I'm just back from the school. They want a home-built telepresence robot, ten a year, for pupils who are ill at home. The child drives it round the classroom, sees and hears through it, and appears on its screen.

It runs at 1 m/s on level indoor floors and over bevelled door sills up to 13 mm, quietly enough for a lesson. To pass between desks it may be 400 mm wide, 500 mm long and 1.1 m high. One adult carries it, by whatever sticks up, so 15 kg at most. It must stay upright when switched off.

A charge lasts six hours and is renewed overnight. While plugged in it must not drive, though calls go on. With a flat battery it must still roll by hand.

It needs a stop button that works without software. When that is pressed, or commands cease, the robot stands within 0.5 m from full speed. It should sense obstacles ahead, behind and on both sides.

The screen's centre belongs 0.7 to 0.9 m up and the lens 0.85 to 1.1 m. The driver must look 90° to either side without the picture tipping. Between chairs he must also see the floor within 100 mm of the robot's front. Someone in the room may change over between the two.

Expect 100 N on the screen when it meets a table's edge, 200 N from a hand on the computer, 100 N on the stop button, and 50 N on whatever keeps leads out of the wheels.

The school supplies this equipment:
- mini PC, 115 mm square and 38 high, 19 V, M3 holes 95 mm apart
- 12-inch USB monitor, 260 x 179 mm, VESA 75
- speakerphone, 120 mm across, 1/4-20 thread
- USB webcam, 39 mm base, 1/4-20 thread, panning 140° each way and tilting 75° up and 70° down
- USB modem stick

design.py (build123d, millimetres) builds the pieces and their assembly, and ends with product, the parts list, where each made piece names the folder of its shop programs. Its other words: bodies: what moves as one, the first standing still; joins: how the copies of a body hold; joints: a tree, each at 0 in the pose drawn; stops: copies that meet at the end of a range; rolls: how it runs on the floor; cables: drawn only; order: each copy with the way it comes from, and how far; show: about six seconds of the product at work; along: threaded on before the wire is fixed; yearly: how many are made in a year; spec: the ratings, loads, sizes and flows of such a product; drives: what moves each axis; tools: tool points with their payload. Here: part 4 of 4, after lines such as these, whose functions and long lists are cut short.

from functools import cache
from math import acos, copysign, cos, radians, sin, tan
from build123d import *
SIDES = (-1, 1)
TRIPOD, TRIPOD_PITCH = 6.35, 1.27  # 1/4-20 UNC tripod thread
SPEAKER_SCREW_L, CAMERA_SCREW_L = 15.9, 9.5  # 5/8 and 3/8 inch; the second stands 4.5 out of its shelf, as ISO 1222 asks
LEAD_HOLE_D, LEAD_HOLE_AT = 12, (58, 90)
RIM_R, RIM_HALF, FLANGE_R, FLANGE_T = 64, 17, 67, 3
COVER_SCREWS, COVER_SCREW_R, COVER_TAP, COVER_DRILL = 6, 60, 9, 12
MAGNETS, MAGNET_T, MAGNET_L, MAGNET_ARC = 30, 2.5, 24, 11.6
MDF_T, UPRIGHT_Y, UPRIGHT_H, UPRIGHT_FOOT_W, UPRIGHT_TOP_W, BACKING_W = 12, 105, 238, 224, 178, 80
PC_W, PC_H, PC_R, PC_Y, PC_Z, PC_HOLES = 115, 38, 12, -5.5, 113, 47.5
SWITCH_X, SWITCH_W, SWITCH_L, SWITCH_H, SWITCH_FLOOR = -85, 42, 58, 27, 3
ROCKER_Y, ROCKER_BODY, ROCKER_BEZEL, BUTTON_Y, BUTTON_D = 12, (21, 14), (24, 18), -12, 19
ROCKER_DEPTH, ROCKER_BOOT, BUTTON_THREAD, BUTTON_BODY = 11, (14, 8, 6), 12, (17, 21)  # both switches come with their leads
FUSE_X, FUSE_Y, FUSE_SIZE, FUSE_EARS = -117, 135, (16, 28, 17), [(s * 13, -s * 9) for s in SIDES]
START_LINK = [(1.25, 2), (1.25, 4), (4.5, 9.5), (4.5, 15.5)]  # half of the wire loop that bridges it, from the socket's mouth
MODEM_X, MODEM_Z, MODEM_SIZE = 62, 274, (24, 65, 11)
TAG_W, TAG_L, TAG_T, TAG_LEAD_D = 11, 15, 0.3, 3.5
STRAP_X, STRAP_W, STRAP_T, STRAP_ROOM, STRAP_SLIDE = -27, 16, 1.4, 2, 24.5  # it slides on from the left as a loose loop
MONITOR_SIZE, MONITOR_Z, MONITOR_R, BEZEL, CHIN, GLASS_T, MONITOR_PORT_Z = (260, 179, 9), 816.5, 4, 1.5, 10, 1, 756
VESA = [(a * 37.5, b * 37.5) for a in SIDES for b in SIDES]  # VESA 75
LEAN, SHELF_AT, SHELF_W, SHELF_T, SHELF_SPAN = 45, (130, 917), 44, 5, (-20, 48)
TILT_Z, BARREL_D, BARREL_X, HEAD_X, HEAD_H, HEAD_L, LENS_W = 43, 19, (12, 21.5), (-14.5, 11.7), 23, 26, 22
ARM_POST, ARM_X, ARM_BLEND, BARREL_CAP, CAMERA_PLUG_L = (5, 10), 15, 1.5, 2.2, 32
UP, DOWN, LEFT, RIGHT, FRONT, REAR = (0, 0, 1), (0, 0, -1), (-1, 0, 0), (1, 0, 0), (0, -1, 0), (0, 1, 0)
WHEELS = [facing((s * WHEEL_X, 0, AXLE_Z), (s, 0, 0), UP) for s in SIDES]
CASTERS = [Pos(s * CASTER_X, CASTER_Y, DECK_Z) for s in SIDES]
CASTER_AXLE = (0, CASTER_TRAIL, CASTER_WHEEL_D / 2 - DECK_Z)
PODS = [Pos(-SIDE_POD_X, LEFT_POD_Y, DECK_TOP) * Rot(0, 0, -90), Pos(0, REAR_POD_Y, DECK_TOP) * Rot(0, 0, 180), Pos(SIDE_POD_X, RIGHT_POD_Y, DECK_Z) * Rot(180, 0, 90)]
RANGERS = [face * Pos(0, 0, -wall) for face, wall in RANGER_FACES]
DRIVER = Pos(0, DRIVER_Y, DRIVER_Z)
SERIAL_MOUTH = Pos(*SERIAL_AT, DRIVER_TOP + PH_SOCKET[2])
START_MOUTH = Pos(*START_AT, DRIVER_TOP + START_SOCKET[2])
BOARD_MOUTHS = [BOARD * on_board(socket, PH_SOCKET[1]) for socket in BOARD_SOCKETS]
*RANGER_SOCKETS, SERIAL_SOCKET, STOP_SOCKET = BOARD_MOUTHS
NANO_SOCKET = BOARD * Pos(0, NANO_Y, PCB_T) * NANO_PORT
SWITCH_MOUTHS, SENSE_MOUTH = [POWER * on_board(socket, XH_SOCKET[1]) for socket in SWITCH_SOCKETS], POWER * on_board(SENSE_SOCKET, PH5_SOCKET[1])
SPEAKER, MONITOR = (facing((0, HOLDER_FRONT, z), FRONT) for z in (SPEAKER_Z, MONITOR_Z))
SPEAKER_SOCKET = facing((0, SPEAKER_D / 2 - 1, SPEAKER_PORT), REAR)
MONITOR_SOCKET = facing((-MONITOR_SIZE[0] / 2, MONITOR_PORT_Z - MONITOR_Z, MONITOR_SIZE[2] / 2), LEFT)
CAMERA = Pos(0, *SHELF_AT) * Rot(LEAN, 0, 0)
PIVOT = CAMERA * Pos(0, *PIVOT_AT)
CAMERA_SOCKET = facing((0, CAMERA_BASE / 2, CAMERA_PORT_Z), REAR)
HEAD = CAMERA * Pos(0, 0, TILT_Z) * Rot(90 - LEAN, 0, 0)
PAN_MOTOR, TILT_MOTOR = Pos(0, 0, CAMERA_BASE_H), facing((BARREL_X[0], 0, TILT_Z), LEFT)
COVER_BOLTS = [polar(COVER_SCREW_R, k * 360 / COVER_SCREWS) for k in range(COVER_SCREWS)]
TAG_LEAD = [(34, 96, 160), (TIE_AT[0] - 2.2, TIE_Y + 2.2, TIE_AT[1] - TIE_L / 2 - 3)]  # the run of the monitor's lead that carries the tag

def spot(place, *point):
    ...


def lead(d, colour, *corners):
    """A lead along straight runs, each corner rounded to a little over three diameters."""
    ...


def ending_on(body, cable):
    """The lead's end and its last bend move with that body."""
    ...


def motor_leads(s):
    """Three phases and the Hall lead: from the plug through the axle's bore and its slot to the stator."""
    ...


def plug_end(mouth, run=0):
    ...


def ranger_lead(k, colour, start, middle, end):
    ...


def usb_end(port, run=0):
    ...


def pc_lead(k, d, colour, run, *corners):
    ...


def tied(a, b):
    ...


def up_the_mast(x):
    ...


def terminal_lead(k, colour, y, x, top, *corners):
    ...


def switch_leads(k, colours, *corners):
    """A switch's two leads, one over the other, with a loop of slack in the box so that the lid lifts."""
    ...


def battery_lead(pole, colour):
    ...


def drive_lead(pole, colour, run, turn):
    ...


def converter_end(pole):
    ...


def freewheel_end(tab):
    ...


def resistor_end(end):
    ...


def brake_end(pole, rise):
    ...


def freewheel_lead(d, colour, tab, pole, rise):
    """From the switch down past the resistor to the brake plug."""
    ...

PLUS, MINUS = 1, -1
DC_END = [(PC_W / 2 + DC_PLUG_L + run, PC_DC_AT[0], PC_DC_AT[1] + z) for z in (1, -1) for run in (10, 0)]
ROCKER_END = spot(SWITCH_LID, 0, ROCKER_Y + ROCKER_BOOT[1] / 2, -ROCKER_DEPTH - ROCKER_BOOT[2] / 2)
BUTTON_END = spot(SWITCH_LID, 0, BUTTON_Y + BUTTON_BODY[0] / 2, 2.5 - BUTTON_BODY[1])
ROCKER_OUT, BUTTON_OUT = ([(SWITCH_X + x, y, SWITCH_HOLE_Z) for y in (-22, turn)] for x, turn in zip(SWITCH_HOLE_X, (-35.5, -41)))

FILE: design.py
LANE_Z = 92

# Supply rails
#   36 V, 11 A: battery (12 Ah, with its protection board) > its own short lead and XT60 plug > 15 A main fuse on the power board > main relay
#     > bypass relay, with the inrush thermistor across it > stop relay > XT60 plug, 2.5 mm2 > motor controller, set to 8 A from the battery, to 1 m/s and to 1.5 m/s2
#       > each hub motor by three 1.5 mm2 phases (15 A peak, 12 N m) and a five-core Hall lead (5 V)
#     > XT30 plug, 0.75 mm2 > 10 A fuse > converter
#     The thermistor only charges the controller's capacitors, with 16 A at most and in 25 ms. The bypass relay closes about 0.5 s after the stop relay
#     and opens with it, so the thermistor carries no running current and is cold at each start
#     The controller wakes only by its power button input. A wire link on an XH plug holds that closed, and the controller is set to run so: it starts
#     whenever its supply comes. Under 30 V it keeps its bridges off, so that it doesn't brake a robot that is wheeled by hand
#   36 V, 60 mA: main fuse > 0.5 A fuse > main switch > main relay's coil, and on through the latching stop button > one pole of the freewheel switch
#     > coils of stop relay and bypass relay > the charge socket's break contact > minus. A plug in that socket holds the drives off, with or without mains;
#     the PC stays on for calls
#   Brake, 7 A: stop relay's break contact > VH plug, 1 mm2 > the freewheel switch's other pole > 1.5 ohm 60 W resistor and its 70 C cut-out > minus
#     Whenever the stop relay's coil is dead (stop, switch-off, charger, blown fuse, battery cut out), the motors brake into it through the transistors'
#     diodes: from 1 m/s in 0.4 m at 2.9 m/s2 at most (4.5 would tip the robot), and to a creep of 0.4 m/s on a 1:12 ramp
#     To wheel the robot by hand, on the level, the red freewheel switch behind the upright is set off. It needs no supply, and the drives stay off
#     until it is set on again. Towed at 1.3 m/s without that, the resistor takes 50 W and warms by 17 K in 50 m
#     The four-core sense lead tells the sensor board of stop, charger and an open brake loop. On any of them, or if the motor controller still reports 30 V
#     after a stop (a welded contact), it tells the driver and commands zero until the cause is gone and the driver has let go and starts again
#   19 V, 4.7 A: converter > mini PC, by the barrel plug
#   5 V, 3 A: the PC's USB ports > monitor, camera (with its pan and tilt motors and their encoders), speakerphone, modem and sensor board
#   5 V, 0.2 A: sensor board > six rangers, each by a four-core lead; its serial lead commands the motor controller, which is set to brake at 2.6 m/s2 after 0.1 s without a command
#     At the sensor board the rangers' plugs have four poles, all wired alike, the serial lead's three, and the sense lead's five, as at the power board, with the fifth left empty
#   42 V, 2 A: charge socket > 3.15 A fuse > blocking diode, which leaves the socket dead > main fuse > battery
CABLES = [
    *motor_leads(-1), *motor_leads(1),
    battery_lead(PLUS, "red"), battery_lead(MINUS, "black"),
    drive_lead(PLUS, "red", 14, 92), drive_lead(MINUS, "black", 10, 96),
    lead(1.8, "red", *converter_end(PLUS)[::-1], (FUSE_X, 158, 84), (FUSE_X, FUSE_Y + FUSE_SIZE[1] / 2, 84)),
    terminal_lead(0, "red", 101, -37, 215, (-37, 101, 99), (-60, 74, 104), (-104, 74, 104), (FUSE_X, 98, 84), (FUSE_X, FUSE_Y - FUSE_SIZE[1] / 2, 84)),
    terminal_lead(1, "black", 101, -39, 213, (-39, 101, 106), (-45, 96, 83), (-45, 130, 83), *converter_end(MINUS)),
    *switch_leads(0, ("red", "red"), ROCKER_END, (SWITCH_X, 23, ROCKER_END[2]), (-75, 23, 112), (-70, 8, 109), (-70, -14, 109), *ROCKER_OUT,
                  (-48.5, -35.5, 103.5), (-48.5, -14, 96.5), (-48.5, 74, 96.5), (-56, 100, 89.5), (-56, 124, 89.5), (-73.5, 154, 92)),
    *switch_leads(1, ("green", "yellow"), BUTTON_END, (SWITCH_X, 2, BUTTON_END[2]), (-91, 17, 106), (-101, 17, 106), (-101, -14, 108), *BUTTON_OUT,
                  (-45, -41, 103.5), (-45, -14, 96.5), (-45, 75, 96.5), (-53, 100, 89.5), (-53, 124, 89.5), (-64.5, 154, 92)),
    freewheel_lead(1.6, "yellow", 3, 0, 104), freewheel_lead(1.6, "green", 2, 1, 108), freewheel_lead(2.2, "red", 1, 3, 122),
    lead(2.2, "white", *resistor_end(1), *freewheel_end(0)[::-1]), lead(2.2, "white", *resistor_end(-1), (-66, 150, 119), (-44, 162, 117), *brake_end(2, 114)),
    lead(2.4, "yellow", plug_end(SENSE_MOUTH), plug_end(SENSE_MOUTH, 11), (54, 170, 91), (54, 97, 88), (54, 97, 128), plug_end(STOP_SOCKET, 10), plug_end(STOP_SOCKET)),
    terminal_lead(2, "black", 98, -37, 210, (-37, 98, 107), (-36, 68, 108), (60, -10, 108), (90, -26, 112), *DC_END[2:]),
    terminal_lead(3, "red", 98, -39, 208, (-39, 98, 109), (-38, 72, 110), (62, -8, 110), (92, -26, 114), *DC_END[:2]),
    ranger_lead(0, "green", 14, [(-3, -72, LANE_Z), (-3, 60, LANE_Z)], 8),
    ranger_lead(1, "yellow", 14, [(0, -72, LANE_Z), (0, 60, LANE_Z)], 8),
    ranger_lead(2, "green", 14, [(3, -72, LANE_Z), (3, 60, LANE_Z)], 8),
    ranger_lead(3, "green", 9, [(-115, 171, 80), (-57, 168, 80), (-57, 88, 80), (-90, 84, 90), (-98, 86, 124), (-83, 86, 126), (-72, 86, 106), (-48, 87, 116)], 12),
    ranger_lead(4, "yellow", 34, [(-50, 259, 109), (-50, 178, 109), (-52, 128, 80), (-52, 84, 80), (-84, 80, 94), (-92, 82, 118), (-76, 82, 120), (-62, 84, 116)], 14),
    ranger_lead(5, "green", 9, [(110, 118, 52), (*LEAD_HOLE_AT, 52), (*LEAD_HOLE_AT, 117)], 12),
    lead(2.4, "green", plug_end(SERIAL_SOCKET), plug_end(SERIAL_SOCKET, 10), (-30, 76, 104), plug_end(DRIVER * SERIAL_MOUTH, 8), plug_end(DRIVER * SERIAL_MOUTH)),

    lead(1.4, "red", *[spot(DRIVER * START_MOUTH, s * x, 0, z) for s in SIDES for x, z in START_LINK[::-s]]),
    pc_lead(4, 3, "black", 17, (-97, 6, 142), (-8, 86, 214), usb_end(NANO_SOCKET, 18), usb_end(NANO_SOCKET)),
    pc_lead(0, 3, "black", 15, (93, 34, 146), (72, 82, 146), *tied(-1, -1), (14, 97, 284), (-20, 101, 324), (-22, 116, 330), (-22, 143, 342), (14, 143, 404), (14, 143, 452), (17, 117, 513),
            usb_end(SPEAKER * SPEAKER_SOCKET, 10), usb_end(SPEAKER * SPEAKER_SOCKET)),
    ending_on("camera shelf", pc_lead(3, 3.5, "black", 12, (88, 70, 140), *tied(1, -1), (58, 85, 282), (38, 86, 322), (28, 112, 356), (26, 148, 358), (-29, 148, 358), (-27, 110, 342), (-10, 92, 322), (34, 97, 320), (38, 118, 334),
            (30, 162, 345), (8, 162, 390), *up_the_mast(2.2),
            spot(CAMERA * CAMERA_SOCKET, 0, 24, CAMERA_PLUG_L - 4.5), spot(CAMERA * CAMERA_SOCKET, 0, 10, CAMERA_PLUG_L - 4.5))),
    pc_lead(2, TAG_LEAD_D, "grey", 12, (86, 76, 126), *TAG_LEAD, tied(-1, 1)[1], (15, 102, 268), (18, 102, 328), (16, 158, 334), (-8, 162, 380), *up_the_mast(-2.2),
            (-40, 150, 764), (-90, 114.5, MONITOR_PORT_Z), spot(MONITOR * MONITOR_SOCKET, 0, 10, -7)),
    pc_lead(1, 3, "grey", 16, (93, 66, 134), (72, 96, 156), *tied(1, 1), (MODEM_X, UPRIGHT_Y - MODEM_SIZE[2] / 2, 233), (MODEM_X, UPRIGHT_Y - MODEM_SIZE[2] / 2, MODEM_Z - 35)),
]


# ---------------------------------------------------------------- product

def copies(name, first, last=None):
    return [f"{name}-{k}" for k in range(first, (last or first) + 1)]


def share(name, k, each):
    """The copies that belong to the k-th of several like groups."""
    return copies(name, (k - 1) * each + 1, k * each)


def put(names, way, travel):
    return {"put": [names] if isinstance(names, str) else names, "from": [round(v, 4) for v in way], "travel": travel}


def outward(place, sign=1):
    return tuple(sign * v for v in Plane(place).z_dir)


def made(name, material, finish):
    return {name: {"folder": name.lower().replace(" ", "_"), "material": material, "finish": finish}}


def unit(name, **parts):
    """The parts of one bought unit: finish, grams and, where it has them, threads."""
    return {part.replace("_", " "): {"bought": name, "finish": finish, "grams": grams, **({"threads": threads[0]} if threads else {})} for part, (finish, grams, *threads) in parts.items()}


def standard(name, *uses):
    return {use: {"bought": name, **({"finish": PLATED} if name.startswith("ISO") else {})} for use in uses}


def thread(d, pitch, points, z, male=False):
    return [{"male": male, "d": d, "pitch": pitch, "from": [x, y, z[0]], "to": [x, y, z[1]]} for x, y in points]


def hinge(name, on, moves, place, axis, **more):
    return {"name": name, "type": "hinge", "on": on, "moves": moves, "at": spot(place), "axis": [round(v, 4) for v in axis], **more}


def hub_motor(k):
    return [f"{part}-{k}" for part in HUB_ROTOR + HUB_STATOR] + share("Magnet", k, MAGNETS) + share("Hub screw", k, COVER_SCREWS)


def wheel_steps(k):
    """The clamp screws take 2.5 N m and thread locker."""
    return [put(hub_motor(k), UP, 170), put(f"Clamp plate-{k}", UP, 20), put(share("Clamp screw", k, 4), UP, 25)]


def ranger_steps(k):
    out, back = outward(RANGERS[k - 1]), outward(RANGERS[k - 1], -1)
    way_in = {"put": [f"Ranger-{k}"], "path": [[round(13 * v, 3) for v in back], [0, 0, -30]]} if k <= 3 else put(f"Ranger-{k}", back, 25)
    screws = share("Front ranger screw", k, 2) if k <= 3 else share("Rear ranger screw", k - 3, 2)
    return [way_in, put(screws, out, 15), put(share("Ranger nut", k, 2), back, 5), put(f"Lead plug-{k}", back, 8)]


def bracket_steps(board, bolt, first, way):
    """The nuts take 0.8 N m and thread locker."""
    back = tuple(-v for v in way)
    return [{"put": [board]}, put(copies("Angle bracket", first, first + 1), way, 20), put(copies(bolt, 1, 4), way, 30),
            put(copies("Bracket washer", 2 * first - 1, 2 * first + 2), back, 15), put(copies("Bracket nut", 2 * first - 1, 2 * first + 2), back, 15)]


def deck_bolt_steps(first, last):
    """The lock nuts take 1.5 N m. A knock of 100 N on the monitor pulls a bolt with 280 N, and its wide washer bears 1100 N in pine."""
    return [put(copies("Deck bolt", first, last), UP, 35), put(copies("Deck washer", first, last), DOWN, 20), put(copies("Deck nut", first, last), DOWN, 20)]


def mast_nut_steps(first, last, way):
    """The nuts run down freely and take 0.8 N m and thread locker; the wave washers keep the load as the MDF settles."""
    return [put(copies("Mast washer", first + 4, last + 4), way, 20), put(copies("Mast wave washer", first, last), way, 20), put(copies("Mast nut", first, last), way, 20)]


PRINT, PINE, ALUMINIUM, BLACK, PLATED = "#4b535e plastic", "pine", "aluminium 6061-T6", "black plastic", "zinc steel"
XT_YELLOW = "#e8b81c plastic"
PRINTS = ["Sensor bar", "Power box", "PC foot", "Cable guard", "Switch box", "Switch lid", "Controller base", "Controller cover", "Modem clip",
          "Speaker holder", "Monitor holder", "Mast cap", "Shelf fork", "Camera shelf"]
HUB_MOTOR = "hoverboard hub motor 6.5 in, 36 V 250 W, complete with tyre, Hall sensors and lead"
HUB_ROTOR = ["Hub shell", "Hub cover", "Magnet ring", "Tyre", "Outer bearing outer ring", "Inner bearing outer ring"]
HUB_STATOR = ["Axle", "Key", "Stub bush", "Slot bush", "Stator carrier", "Stator", "Winding", "Hall board", "Outer bearing inner ring", "Inner bearing inner ring"]
ON_POWER_BOARD = [*copies("Relay", 1, 2), "Bypass relay-1", "Inrush thermistor-1", "Main fuse holder-1", "Battery socket-1", "Drive socket-1", "Converter socket-1", "Brake socket-1",
                  *copies("Switch socket", 1, 2), "Sense socket-2", "Charge socket-1"]
SENSOR_SOCKETS = [*copies("Lead socket", 1, 6), "Serial socket-1", "Sense socket-1"]
SENSOR_PLUGS = [*copies("Lead plug", 7, 12), "Serial plug-1", "Sense plug-1"]
WHEEL_NAMES, CASTER_NAMES, ORIGIN = ("left wheel", "right wheel"), ("left caster", "right caster"), [(0, 0)]
SHELF_UP, SHELF_DOWN = outward(CAMERA), outward(CAMERA, -1)

PIECES = {
    **made("Deck", PINE, PINE), **made("Left axle block", PINE, PINE), **made("Right axle block", PINE, PINE),
    **made("Upright", "MDF", "MDF"), **made("Backing board", "MDF", "MDF"),
    **made("Mast", "aluminium 6063-T6", "aluminium"), **made("Angle bracket", "mild steel S235", PLATED),
    **made("Axle seat", ALUMINIUM, "aluminium"), **made("Clamp plate", ALUMINIUM, "aluminium"), **made("Heat plate", ALUMINIUM, "aluminium"),
    **made("Brake bracket", "aluminium 5052-H32", "aluminium"),
    **made("Sensor board", "FR4", "green plastic"), **made("Power board", "FR4", "green plastic"),
    **made("Battery tray", "PETG", BLACK), **made("Skid", "PETG", BLACK), **made("Ranger pod", "PETG", "#2c2e33 plastic"),
    **{name: piece for printed in PRINTS for name, piece in made(printed, "PETG", PRINT).items()},

    **unit(HUB_MOTOR, Hub_shell=("aluminium", 495, thread(4, 0.7, COVER_BOLTS, (-RIM_HALF, COVER_TAP - RIM_HALF))), Hub_cover=("aluminium", 171),
           Hub_screw=(PLATED, 1.5, thread(4, 0.7, ORIGIN, (0, -10), True)), Magnet_ring=("steel", 204), Magnet=("nickel", 4.6),
           Axle=("blackened steel", 142), Key=("steel", 2.5), Stator_carrier=("aluminium", 84), Stator=("steel", 520), Winding=("copper", 260), Hall_board=("green plastic", 5),
           Outer_bearing_inner_ring=("steel", 12), Outer_bearing_outer_ring=("steel", 42), Inner_bearing_inner_ring=("steel", 14), Inner_bearing_outer_ring=("steel", 43),
           Stub_bush=("black rubber", 0.2), Slot_bush=("black rubber", 0.1)),
    "Tyre": {"bought": HUB_MOTOR, "material": "rubber NR", "finish": "black rubber", "grams": 360},
    **unit("swivel plate castor 50 mm, 40 kg", Caster_plate=(PLATED, 55), Caster_fork=(PLATED, 50), Caster_wheel=("grey rubber", 40)),
    **unit("hoverboard dual brushless motor controller 36 V, 2 x 15 A, serial input", Motor_board=("green plastic", 70), Transistor=(BLACK, 2), Bus_capacitor=("#20283c plastic", 2.5)),
    "Insulating pad": {"bought": "insulating silicone heat pad 0.3 mm for six TO-220, 4 kV", "material": "silicone", "finish": "grey rubber", "grams": 0.9},
    "Insulating bush": {"bought": "insulating shoulder bush for TO-220 and M3", "material": "PBT-GF30", "finish": "white plastic", "grams": 0.05},
    **unit("DC power relay with blow-out magnet, changeover, 20 A 60 V DC, coil 36 V 0.9 W", Relay=(BLACK, 28)),
    **unit("power relay for circuit boards, make contact 16 A, coil 36 V 0.4 W", Bypass_relay=(BLACK, 13)),
    **unit("aluminium-housed braking resistor 1.5 ohm 60 W with leads, and a self-resetting 70 C thermal cut-out in series", Brake_resistor=("aluminium", 130)),
    **unit("snap-in rocker switch with leads, two poles, 48 V DC 10 A", Freewheel_switch=("#c0281e plastic", 10)),
    **unit("JST S4P-VH header, 10 A", Brake_socket=("white plastic", 1.5)), **unit("JST VHR-4N plug, 10 A", Brake_plug=("white plastic", 1.5)),
    **unit("NTC inrush current limiter, 2.5 ohm cold, 9 A", Inrush_thermistor=(BLACK, 2.5)),
    **unit("blade fuse holder for circuit boards, 80 V 30 A", Main_fuse_holder=(BLACK, 4)),
    **unit("blade fuse 58 V 15 A", Main_fuse=("#2a62c9 plastic", 1.5)),
    **unit("XT60PW-M socket, 30 A", Battery_socket=(XT_YELLOW, 4)), **unit("XT60 female plug with sheath, 30 A, on its lead", Battery_plug=(XT_YELLOW, 5)),
    **unit("XT60PW-F socket, 30 A", Drive_socket=(XT_YELLOW, 4)), **unit("XT60 male plug with sheath, 30 A, on its lead", Drive_plug=(XT_YELLOW, 5)),
    **unit("XT30PW-F socket, 15 A", Converter_socket=(XT_YELLOW, 1.5)), **unit("XT30 male plug with sheath, 15 A, on its lead", Converter_plug=(XT_YELLOW, 2)),
    **unit("JST S2B-XH-A socket", Switch_socket=("white plastic", 0.3)), **unit("JST XHP-2 plug", Switch_plug=("white plastic", 0.2)),
    **unit("barrel socket 5.5 x 2.1 with break contact, for circuit boards, 48 V 5 A", Charge_socket=(BLACK, 2)),
    **unit("keyed motor plug, 3 x 20 A and 5 signal poles", Motor_plug=("#7ac943 plastic", 4)),
    **unit("ultrasonic ranger module 5 V 15 mA", Ranger=("#1c1c1e plastic", 9)),
    **unit("JST PHR-4 plug", Lead_plug=("white plastic", 0.3)),
    **unit("JST S4B-PH-K socket", Lead_socket=("white plastic", 0.3)),
    **unit("JST S3B-PH-K socket", Serial_socket=("white plastic", 0.2)), **unit("JST PHR-3 plug", Serial_plug=("white plastic", 0.2)),
    **unit("JST S5B-PH-K socket", Sense_socket=("white plastic", 0.4)), **unit("JST PHR-5 plug", Sense_plug=("white plastic", 0.4)),
    **unit("Arduino Nano module 5 V, USB type C", Nano_module=("#1d4f91 plastic", 7)),
    **unit("DC-DC converter 20-60 V to 19 V 90 W", Converter=(BLACK, 95), Terminal_block=("#7fd6a4 plastic", 8)),
    **unit("LTE USB modem 5 V 2 W", Modem=("white plastic", 25)),
    **unit("USB type A socket on its lead", Modem_socket=("#6b665e plastic", 6)),
    **unit("rubber twist cable tie", Cable_tie=("black rubber", 6)),
    "Cable tag": {"bought": "self-adhesive fold-over label for cables", "material": "PVC", "finish": "white plastic", "grams": 0.2, "flexible": True},
    **unit("snap-in rocker switch with leads, 48 V DC 1 A", Main_switch=(BLACK, 8)),
    **unit("latching stop push button 19 mm, short body with leads, one break contact, 48 V DC 0.5 A", Stop_button=("blackened steel", 18, thread(BUTTON_D, 1, ORIGIN, (0, -BUTTON_THREAD), True))),
    **unit("panel nut M19x1", Button_nut=("nickel", 3, thread(BUTTON_D, 1, ORIGIN, (0, 3)))),
    **unit("in-line blade fuse holder with leads, 58 V 30 A", Fuse_holder=(BLACK, 14)),
    **unit("blade fuse 58 V 10 A", Fuse=("#8c1420 plastic", 1.5)),
    **unit("mini PC 19 V 35 W with blower", PC_case=("#c9cfce paint", 420, thread(3, 0.5, [(a * PC_HOLES, b * PC_HOLES) for a in SIDES for b in SIDES], (0, 6))),
           PC_panel=(BLACK, 20), PC_grille=("#bfc3c2 paint", 3)),
    **unit("USB type C plug on its lead", USB_plug=("#2a2b2e plastic", 3)),
    **unit("USB type C plug with an aluminium shell, on its lead", Metal_USB_plug=("aluminium", 4)),
    **unit("USB type C elbow plug on its lead", Camera_plug=("#8e939b plastic", 5)),
    **unit("USB type C U-turn plug on its lead", Monitor_plug=("#55585e plastic", 4)),
    **unit("barrel plug 5.5 x 2.5, 5 A", Power_plug=(BLACK, 5)),
    **unit("lithium-ion battery 36 V 12 Ah with protection board (BMS), thermistor and lead", Battery=("#0e0e10 plastic", 2600)),
    "Battery strap": {"bought": "hook-and-loop webbing strap 16 mm", "material": "fabric", "finish": "black fabric", "grams": 10},
    **unit("USB speakerphone 5 V 3 W", Speakerphone=("#e4e5e3 plastic", 250, thread(TRIPOD, TRIPOD_PITCH, ORIGIN, (0, 9))), Speaker_grille=("#cfd1d2 fabric", 60), Speaker_keys=("#dfe4ee plastic", 5)),
    **unit("portable monitor 12 in, USB 5 V 6 W", Monitor=("aluminium", 400, thread(4, 0.7, VESA, (0, 6))), Screen=("#4d5168 plastic", 120), Monitor_foot=("grey rubber", 0.2)),
    **unit("two-axis gimbal webcam, USB 5 V 3 W, brushless direct-drive motors with magnetic encoders",
           Camera_base=("#26272a plastic", 48, thread(TRIPOD, TRIPOD_PITCH, ORIGIN, (0, 7))), Camera_light=("#35d073 plastic", 0.3), Camera_arm=("#3e4046 plastic", 8),
           Camera_head=("#26272a plastic", 22), Lens_bezel=("#a8343f plastic", 0.5), Lens=("#23272e plastic", 1.5),
           Gimbal_stator=("copper", 2), Gimbal_rotor=("nickel", 2.5), Gimbal_bearing=("steel", 0.7)),
    **{use: {"bought": name, "material": "rubber", "finish": "black rubber", "grams": grams}
       for use, name, grams in (("Grommet", "split rubber grommet 11 x 14", 0.6), ("Battery mat", "rubber sheet 1 mm, cut to size", 14))},
    "Mast spacer": {"bought": "nylon spacer 15 x 5.3 x 20", "material": "PA6", "finish": BLACK, "grams": 3.5},
    **unit("button head screw 1/4-20 x 5/8", Speaker_screw=(PLATED, 5, thread(TRIPOD, TRIPOD_PITCH, ORIGIN, (0, -SPEAKER_SCREW_L), True))),
    **unit("button head screw 1/4-20 x 3/8", Camera_screw=(PLATED, 4, thread(TRIPOD, TRIPOD_PITCH, ORIGIN, (0, -CAMERA_SCREW_L), True))),
    **{use: {"bought": "wide washer DIN 9021 M5", "material": "mild steel S235", "finish": PLATED} for use in ("Block washer", "Caster washer", "Deck washer", "Mast washer")},
    **standard("ISO7380 M5x50", "Block bolt"), **standard("ISO7380 M5x25", "Caster bolt"), **standard("ISO7380 M5x30", "Deck bolt"), **standard("ISO7040 M5", "Block nut", "Caster nut", "Deck nut"),
    **standard("ISO10642 M5x16", "Clamp screw"), **standard("ISO4017 M5x60", "Mast bolt"), **standard("ISO7380 M5x40", "Mast foot bolt"),
    **standard("DIN137 M5", "Mast wave washer"), **standard("DIN137 M4", "Pivot wave washer"), **standard("ISO4032 M5", "Mast nut"),
    **standard("ISO7380 M4x16", "Upright bolt"), **standard("ISO7380 M4x25", "Backing bolt"), **standard("ISO7089 M4", "Bracket washer", "Mast cap washer", "Pivot washer"),
    **standard("ISO4032 M4", "Bracket nut"), **standard("ISO10511 M4", "Holder nut", "Resistor nut", "Pivot nut"), **standard("ISO7380 M4x12", "Resistor bolt"),
    **standard("WOOD 3x12", "Bar screw", "Pod screw", "Base screw", "Converter screw", "Clip screw", "Brake screw"),
    **standard("WOOD 3x16", "Heat plate screw", "Fuse screw", "Foot screw", "Guard screw", "Tray screw", "Power box screw", "Skid screw"),
    **standard("ISO7045 M3x6", "Transistor screw"), **standard("ISO7045 M3x8", "PC screw"), **standard("TAPPING 2.9x9.5", "Power board screw"),
    **standard("ISO7045 M2x12", "Front ranger screw"), **standard("ISO7045 M2x10", "Rear ranger screw"), **standard("ISO4032 M2", "Ranger nut"),
    **standard("TAPPING 2.2x6.5", "Board screw", "Cover screw"), **standard("TAPPING 2.2x9.5", "Lid screw"), **standard("TAPPING 2.9x13", "Shelf screw"),
    **standard("ISO7380 M4x40", "Speaker holder bolt"), **standard("ISO7380 M4x35", "Monitor holder bolt", "Pivot bolt"), **standard("ISO4762 M4x40", "Mast cap bolt"),
    **standard("ISO7380 M4x8", "Monitor screw"),
}

CAMERA_PARTS = ["Camera base-1", "Camera light-1", "Camera arm-1", "Camera head-1", "Lens bezel-1", "Lens-1", *copies("Gimbal stator", 1, 2), *copies("Gimbal rotor", 1, 2), *copies("Gimbal bearing", 1, 2)]

ORDER = [
    {"put": ["Deck-1"]},
    *[step for k, pod in enumerate(PODS, 1) for step in (put(f"Ranger pod-{k}", outward(pod), 30), put(share("Pod screw", k, 2), outward(pod), 40), *ranger_steps(k + 3))],
    *[put([f"Caster plate-{k}", f"Caster fork-{k}", f"Caster wheel-{k}"], DOWN, 30) for k in (1, 2)],
    put(copies("Caster washer", 1, 8), UP, 10), put(copies("Caster bolt", 1, 8), UP, 30), put(copies("Caster nut", 1, 8), DOWN, 65),
    put(copies("Skid", 1, 2), DOWN, 30), put(copies("Skid screw", 1, 4), DOWN, 30),
    put(copies("Axle seat", 1, 2), UP, 20), *wheel_steps(1), *wheel_steps(2),
    put("Heat plate-1", UP, 30), put(copies("Heat plate screw", 1, 4), UP, 30), put(copies("Insulating pad", 1, 2), UP, 30),
    put(["Motor board-1", *copies("Transistor", 1, 12), *copies("Bus capacitor", 1, 4)], UP, 30),
    put(copies("Insulating bush", 1, 12), UP, 20), put(copies("Transistor screw", 1, 12), UP, 20),  # 0.5 N m; each tab is then tested for insulation from the plate
    put("Motor plug-1", LEFT, 10), put("Motor plug-2", RIGHT, 10), put(["Lead plug-13", "Switch plug-3"], UP, 10),
    put(["Left axle block-1", "Right axle block-1"], UP, 100), put("Switch box-1", UP, 80),
    put(copies("Block washer", 1, 8), UP, 40), put(copies("Block bolt", 1, 8), UP, 60), put(copies("Block washer", 9, 16), DOWN, 20), put(copies("Block nut", 1, 8), DOWN, 20),
    {"group": "switches", "steps": [{"put": ["Switch lid-1"]}, put("Main switch-1", UP, 25), put("Stop button-1", UP, 25), put("Button nut-1", DOWN, 20)]},
    put("@switches", UP, 30), put(copies("Lid screw", 1, 4), UP, 15),
    {"group": "upright", "steps": bracket_steps("Upright-1", "Upright bolt", 1, FRONT)}, put("@upright", UP, 100), *deck_bolt_steps(1, 4),
    {"group": "mast", "steps": [
        *bracket_steps("Backing board-1", "Backing bolt", 3, REAR), put("Mast-1", FRONT, 20), put(copies("Mast foot bolt", 1, 2), FRONT, 45), *mast_nut_steps(5, 6, REAR),
        put(copies("Mast washer", 1, 4), REAR, 10), put(copies("Mast bolt", 1, 4), REAR, 65), put(copies("Mast spacer", 1, 4), FRONT, 50)]},
    put("@mast", REAR, 40), *mast_nut_steps(1, 4, FRONT),
    *deck_bolt_steps(5, 8), put(copies("Grommet", 1, 2), REAR, 10),
    put("Controller base-1", FRONT, 20), put(copies("Base screw", 1, 2), FRONT, 15),
    {"group": "sensor board", "steps": [{"put": ["Sensor board-1"]}, put("Nano module-1", FRONT, 10), put(SENSOR_SOCKETS, FRONT, 10)]},
    put("@sensor board", FRONT, 20), put(copies("Board screw", 1, 4), FRONT, 15),
    *[put(plug, outward(mouth), 8) for plug, mouth in zip(SENSOR_PLUGS, BOARD_MOUTHS)], put("USB plug-3", UP, 10),
    put("Controller cover-1", FRONT, 30), put(copies("Cover screw", 1, 2), RIGHT, 10),
    put(["Converter-1", "Terminal block-1"], FRONT, 20), put(copies("Converter screw", 1, 2), FRONT, 15),
    put("Modem-1", FRONT, 20), put("Modem clip-1", FRONT, 20), put(copies("Clip screw", 1, 2), FRONT, 15), put("Modem socket-1", DOWN, 15),
    put("Fuse holder-1", UP, 30), put(copies("Fuse screw", 1, 2), UP, 30),
    {"group": "power board", "steps": [{"put": ["Power board-1"]}, put(ON_POWER_BOARD, UP, 10)]},
    {"group": "power box", "steps": [{"put": ["Power box-1"]}, put("@power board", DOWN, 30), put(copies("Power board screw", 1, 4), DOWN, 15)]},
    put("@power box", UP, 40), put(copies("Power box screw", 1, 2), UP, 30),
    put(["Converter plug-1", *copies("Switch plug", 1, 2), "Sense plug-2"], FRONT, 8), put("Drive plug-1", RIGHT, 10),
    {"group": "brake", "steps": [{"put": ["Brake bracket-1"]}, put("Freewheel switch-1", UP, 25), put("Brake resistor-1", RIGHT, 40),
                                 put(copies("Resistor bolt", 1, 2), RIGHT, 45), put(copies("Resistor nut", 1, 2), LEFT, 15)]},
    put("@brake", REAR, 30), put(copies("Brake screw", 1, 4), REAR, 70), put("Brake plug-1", FRONT, 8),
    {"group": "sensor bar", "steps": [{"put": ["Sensor bar-1"]}, *[step for k in (1, 2, 3) for step in ranger_steps(k)]]},
    put("@sensor bar", UP, 40), put(copies("Bar screw", 1, 2), UP, 30),
    {"group": "computer", "steps": [{"put": ["PC case-1", "PC panel-1", *copies("PC grille", 1, 2)]}, put(copies("PC foot", 1, 4), DOWN, 20), put(copies("PC screw", 1, 4), DOWN, 20)]},
    put("@computer", UP, 80), put(copies("Foot screw", 1, 4), UP, 20),
    put(["USB plug-1", *copies("Metal USB plug", 1, 3), "Power plug-1"], RIGHT, 10), put("USB plug-2", LEFT, 10),
    put("Cable guard-1", UP, 90), put(copies("Guard screw", 1, 2), UP, 20),
    put("Battery tray-1", UP, 240), put(copies("Tray screw", 1, 4), UP, 20),
    put("Speaker holder-1", FRONT, 40), put("Speaker holder bolt-1", LEFT, 45), put("Holder nut-1", RIGHT, 15),
    put(["Speakerphone-1", "Speaker grille-1", "Speaker keys-1"], FRONT, 20), put("Speaker screw-1", REAR, 45), put("Metal USB plug-4", UP, 10),
    {"group": "monitor", "steps": [{"put": ["Monitor-1", "Screen-1", *copies("Monitor foot", 1, 2)]}, put("Monitor holder-1", REAR, 20), put(copies("Monitor screw", 1, 4), REAR, 15), put("Monitor plug-1", LEFT, 15)]},
    put("@monitor", FRONT, 40), put(copies("Monitor holder bolt", 1, 2), LEFT, 40), put(copies("Holder nut", 2, 3), RIGHT, 15),
    put("Mast cap-1", UP, 45), put("Mast cap washer-1", LEFT, 10), put("Mast cap bolt-1", LEFT, 45), put("Mast cap washer-2", RIGHT, 15), put("Holder nut-4", RIGHT, 15),
    put("Shelf fork-1", UP, 30), put("Pivot washer-1", LEFT, 15), put("Pivot bolt-1", LEFT, 45), put("Pivot washer-2", RIGHT, 15), put("Pivot wave washer-1", RIGHT, 15),
    put("Pivot nut-1", RIGHT, 15),  # drawn up until the wave washer lies flat and the hinge slips at 0.4 to 0.8 N m
    {"group": "camera", "steps": [{"put": CAMERA_PARTS}, put("Camera shelf-1", SHELF_DOWN, 20), put("Camera screw-1", SHELF_DOWN, 15)]},
    put("@camera", (0, -0.2588, 0.9659), 60), put(copies("Shelf screw", 1, 2), SHELF_UP, 20), put("Camera plug-1", outward(CAMERA * CAMERA_SOCKET), 20),
    {"put": ["Cable tie-1"], "in_place": "tied"}, {"put": ["Cable tag-1"], "in_place": "wound"},
    put("Battery mat-1", UP, 240), put("Battery-1", UP, 240), {"put": ["Battery strap-1"], "path": [[-STRAP_SLIDE, 0, 0], [0, 0, 240]]},
    put("Battery plug-1", RIGHT, 10), put(["Fuse-1", "Main fuse-1"], UP, 20),
]

JOINS = [
    *[[f"Clamp plate-{k}", f"Axle-{k}", "clamp"] for k in (1, 2)],
    ["Modem clip-1", "Modem-1", "clamp"],
    *[[part, "Sensor board-1", "solder"] for part in ["Nano module-1", *SENSOR_SOCKETS]],
    *[[part, "Power board-1", "solder"] for part in ON_POWER_BOARD],
    ["Main switch-1", "Switch lid-1", "snap"], ["Freewheel switch-1", "Brake bracket-1", "snap"],
    *[[grommet, "Mast-1", "snap"] for grommet in copies("Grommet", 1, 2)],
    ["Battery strap-1", "Battery-1", "tie"],  # drawn tight and closed by its hooks and loops
    # The plugs and the fuses are gripped by their sockets' contact springs and pull out by hand
    *[[f"Motor plug-{k}", "Motor board-1", "press"] for k in (1, 2)],
    *[[plug, socket, "press"] for plug, socket in zip(copies("Lead plug", 1, 6) + SENSOR_PLUGS + ["Lead plug-13"], copies("Ranger", 1, 6) + SENSOR_SOCKETS + ["Motor board-1"])],
    *[[f"{use} plug-{k}", f"{use} socket-{k}", "press"] for use, k in (("Battery", 1), ("Drive", 1), ("Converter", 1), ("Brake", 1), ("Switch", 1), ("Switch", 2), ("Sense", 2))],
    *[[plug, socket, "press"] for plug, socket in zip(copies("USB plug", 1, 3) + copies("Metal USB plug", 1, 4), ["PC panel-1", "PC case-1", "Nano module-1"] + ["PC panel-1"] * 3 + ["Speakerphone-1"])],
    ["Switch plug-3", "Motor board-1", "press"],
    ["Power plug-1", "PC panel-1", "press"], ["Monitor plug-1", "Monitor-1", "press"], ["Camera plug-1", "Camera base-1", "press"], ["Modem socket-1", "Modem-1", "press"],
    ["Fuse-1", "Fuse holder-1", "press"], ["Main fuse-1", "Main fuse holder-1", "press"],
]

product = {
    "name": "IPCAR telepresence robot",
    "yearly": 10,
    "pieces": PIECES,
    "bodies": {
        "frame": ["Deck-1"],
        **{name: [f"{part}-{k}" for part in HUB_ROTOR] + share("Magnet", k, MAGNETS) + share("Hub screw", k, COVER_SCREWS) for k, name in enumerate(WHEEL_NAMES, 1)},
        **{name: [f"Caster fork-{k}"] for k, name in enumerate(CASTER_NAMES, 1)},
        **{name + " wheel": [f"Caster wheel-{k}"] for k, name in enumerate(CASTER_NAMES, 1)},
        "camera shelf": ["Camera shelf-1", "Shelf fork-1", *copies("Shelf screw", 1, 2), "Pivot bolt-1", *copies("Pivot washer", 1, 2), "Pivot wave washer-1", "Pivot nut-1",
                         "Camera screw-1", "Camera base-1", "Camera light-1", "Gimbal stator-1", "Gimbal bearing-1", "Camera plug-1"],
        "camera arm": ["Camera arm-1", "Gimbal rotor-1", "Gimbal stator-2", "Gimbal bearing-2"],
        "camera head": ["Camera head-1", "Lens bezel-1", "Lens-1", "Gimbal rotor-2"],
    },
    "joins": JOINS,
    "joints": [
        *[hinge(name, "frame", name, wheel, RIGHT) for name, wheel in zip(WHEEL_NAMES, WHEELS)],
        *[hinge(name + " swivel", "frame", name, caster * Pos(0, 0, -6), UP) for name, caster in zip(CASTER_NAMES, CASTERS)],
        *[hinge(name + " wheel", name, name + " wheel", caster * Pos(*CASTER_AXLE), RIGHT) for name, caster in zip(CASTER_NAMES, CASTERS)],
        hinge("shelf lean", "frame", "camera shelf", PIVOT, RIGHT, range=[-LEAN, 0], holds_by=["Shelf fork-1", "Mast cap-1"]),  # set by hand; level for calls
        hinge("camera pan", "camera shelf", "camera arm", CAMERA * PAN_MOTOR, SHELF_UP, range=[-140, 140]),
        hinge("camera tilt", "camera arm", "camera head", CAMERA * TILT_MOTOR, RIGHT, range=[-30, LEAN + 70]),  # to 70 down from the level shelf
    ],
    "stops": [{"joint": "shelf lean", "at": -LEAN, "between": ["Shelf fork-1", "Mast cap-1"]}, {"joint": "shelf lean", "at": 0, "between": ["Camera shelf-1", "Mast cap-1"]}],
    "drives": [
        *[{"joint": name, "by": [f"Stator-{k}", share("Magnet", k, MAGNETS)[0]], "rated": 5, "peak": 12, "speed": 2880, "brake": False} for k, name in enumerate(WHEEL_NAMES, 1)],
        *[{"joint": name, "by": [f"Gimbal stator-{k}", f"Gimbal rotor-{k}"], "rated": 0.01, "peak": 0.02, "speed": 120, "brake": False} for k, name in enumerate(("camera pan", "camera tilt"), 1)],
    ],
    "tools": [{"on": "Lens-1", "at": spot(HEAD, 0, 0, HEAD_L / 2), "payload_kg": 0}],
    "rolls": {"along": FRONT, "wheels": [[name, f"Tyre-{k}"] for k, name in enumerate(WHEEL_NAMES, 1)] + [[name + " wheel", f"Caster wheel-{k}"] for k, name in enumerate(CASTER_NAMES, 1)]},
    "cables": CABLES,
    "order": ORDER,
    "show": [
        {"move": {"shelf lean": -LEAN, "camera tilt": LEAN}, "seconds": 0.6},
        {"move": {"roll": 450, "camera tilt": LEAN + 45}, "seconds": 1.4},
        {"move": {"camera tilt": LEAN, "camera pan": -80}, "seconds": 0.8},
        {"move": {"camera pan": 80}, "seconds": 1.4},
        {"move": {"camera pan": 0, "camera tilt": LEAN - 20}, "seconds": 0.8},
        {"move": {"roll": 300, "left caster swivel": 180, "right caster swivel": -180}, "seconds": 0.8},
        {"move": {"roll": 0}, "seconds": 1},
    ],
    "spec": {  # for level floors indoors, with bevelled sills up to 13 mm; on a slant these need a run of 0.3 m/s
        "size": [340, 450, 964],
        "grams": 13000,
        "volts": 36, "watts": 60, "run_hours": 6,
        "loads": [*[{"joint": name, "newton_metres": 12} for name in WHEEL_NAMES],
                  {"on": "Stop button-1", "newtons": 100, "way": DOWN}, {"on": "PC case-1", "newtons": 200, "way": DOWN},
                  {"on": "Monitor-1", "newtons": 100, "way": REAR},  # driven into a table's edge at 1 m/s
                  {"on": "Cable guard-1", "newtons": 50, "way": RIGHT}],
        "mates": [["Monitor holder-1", "VESA 75"]],
    },
}
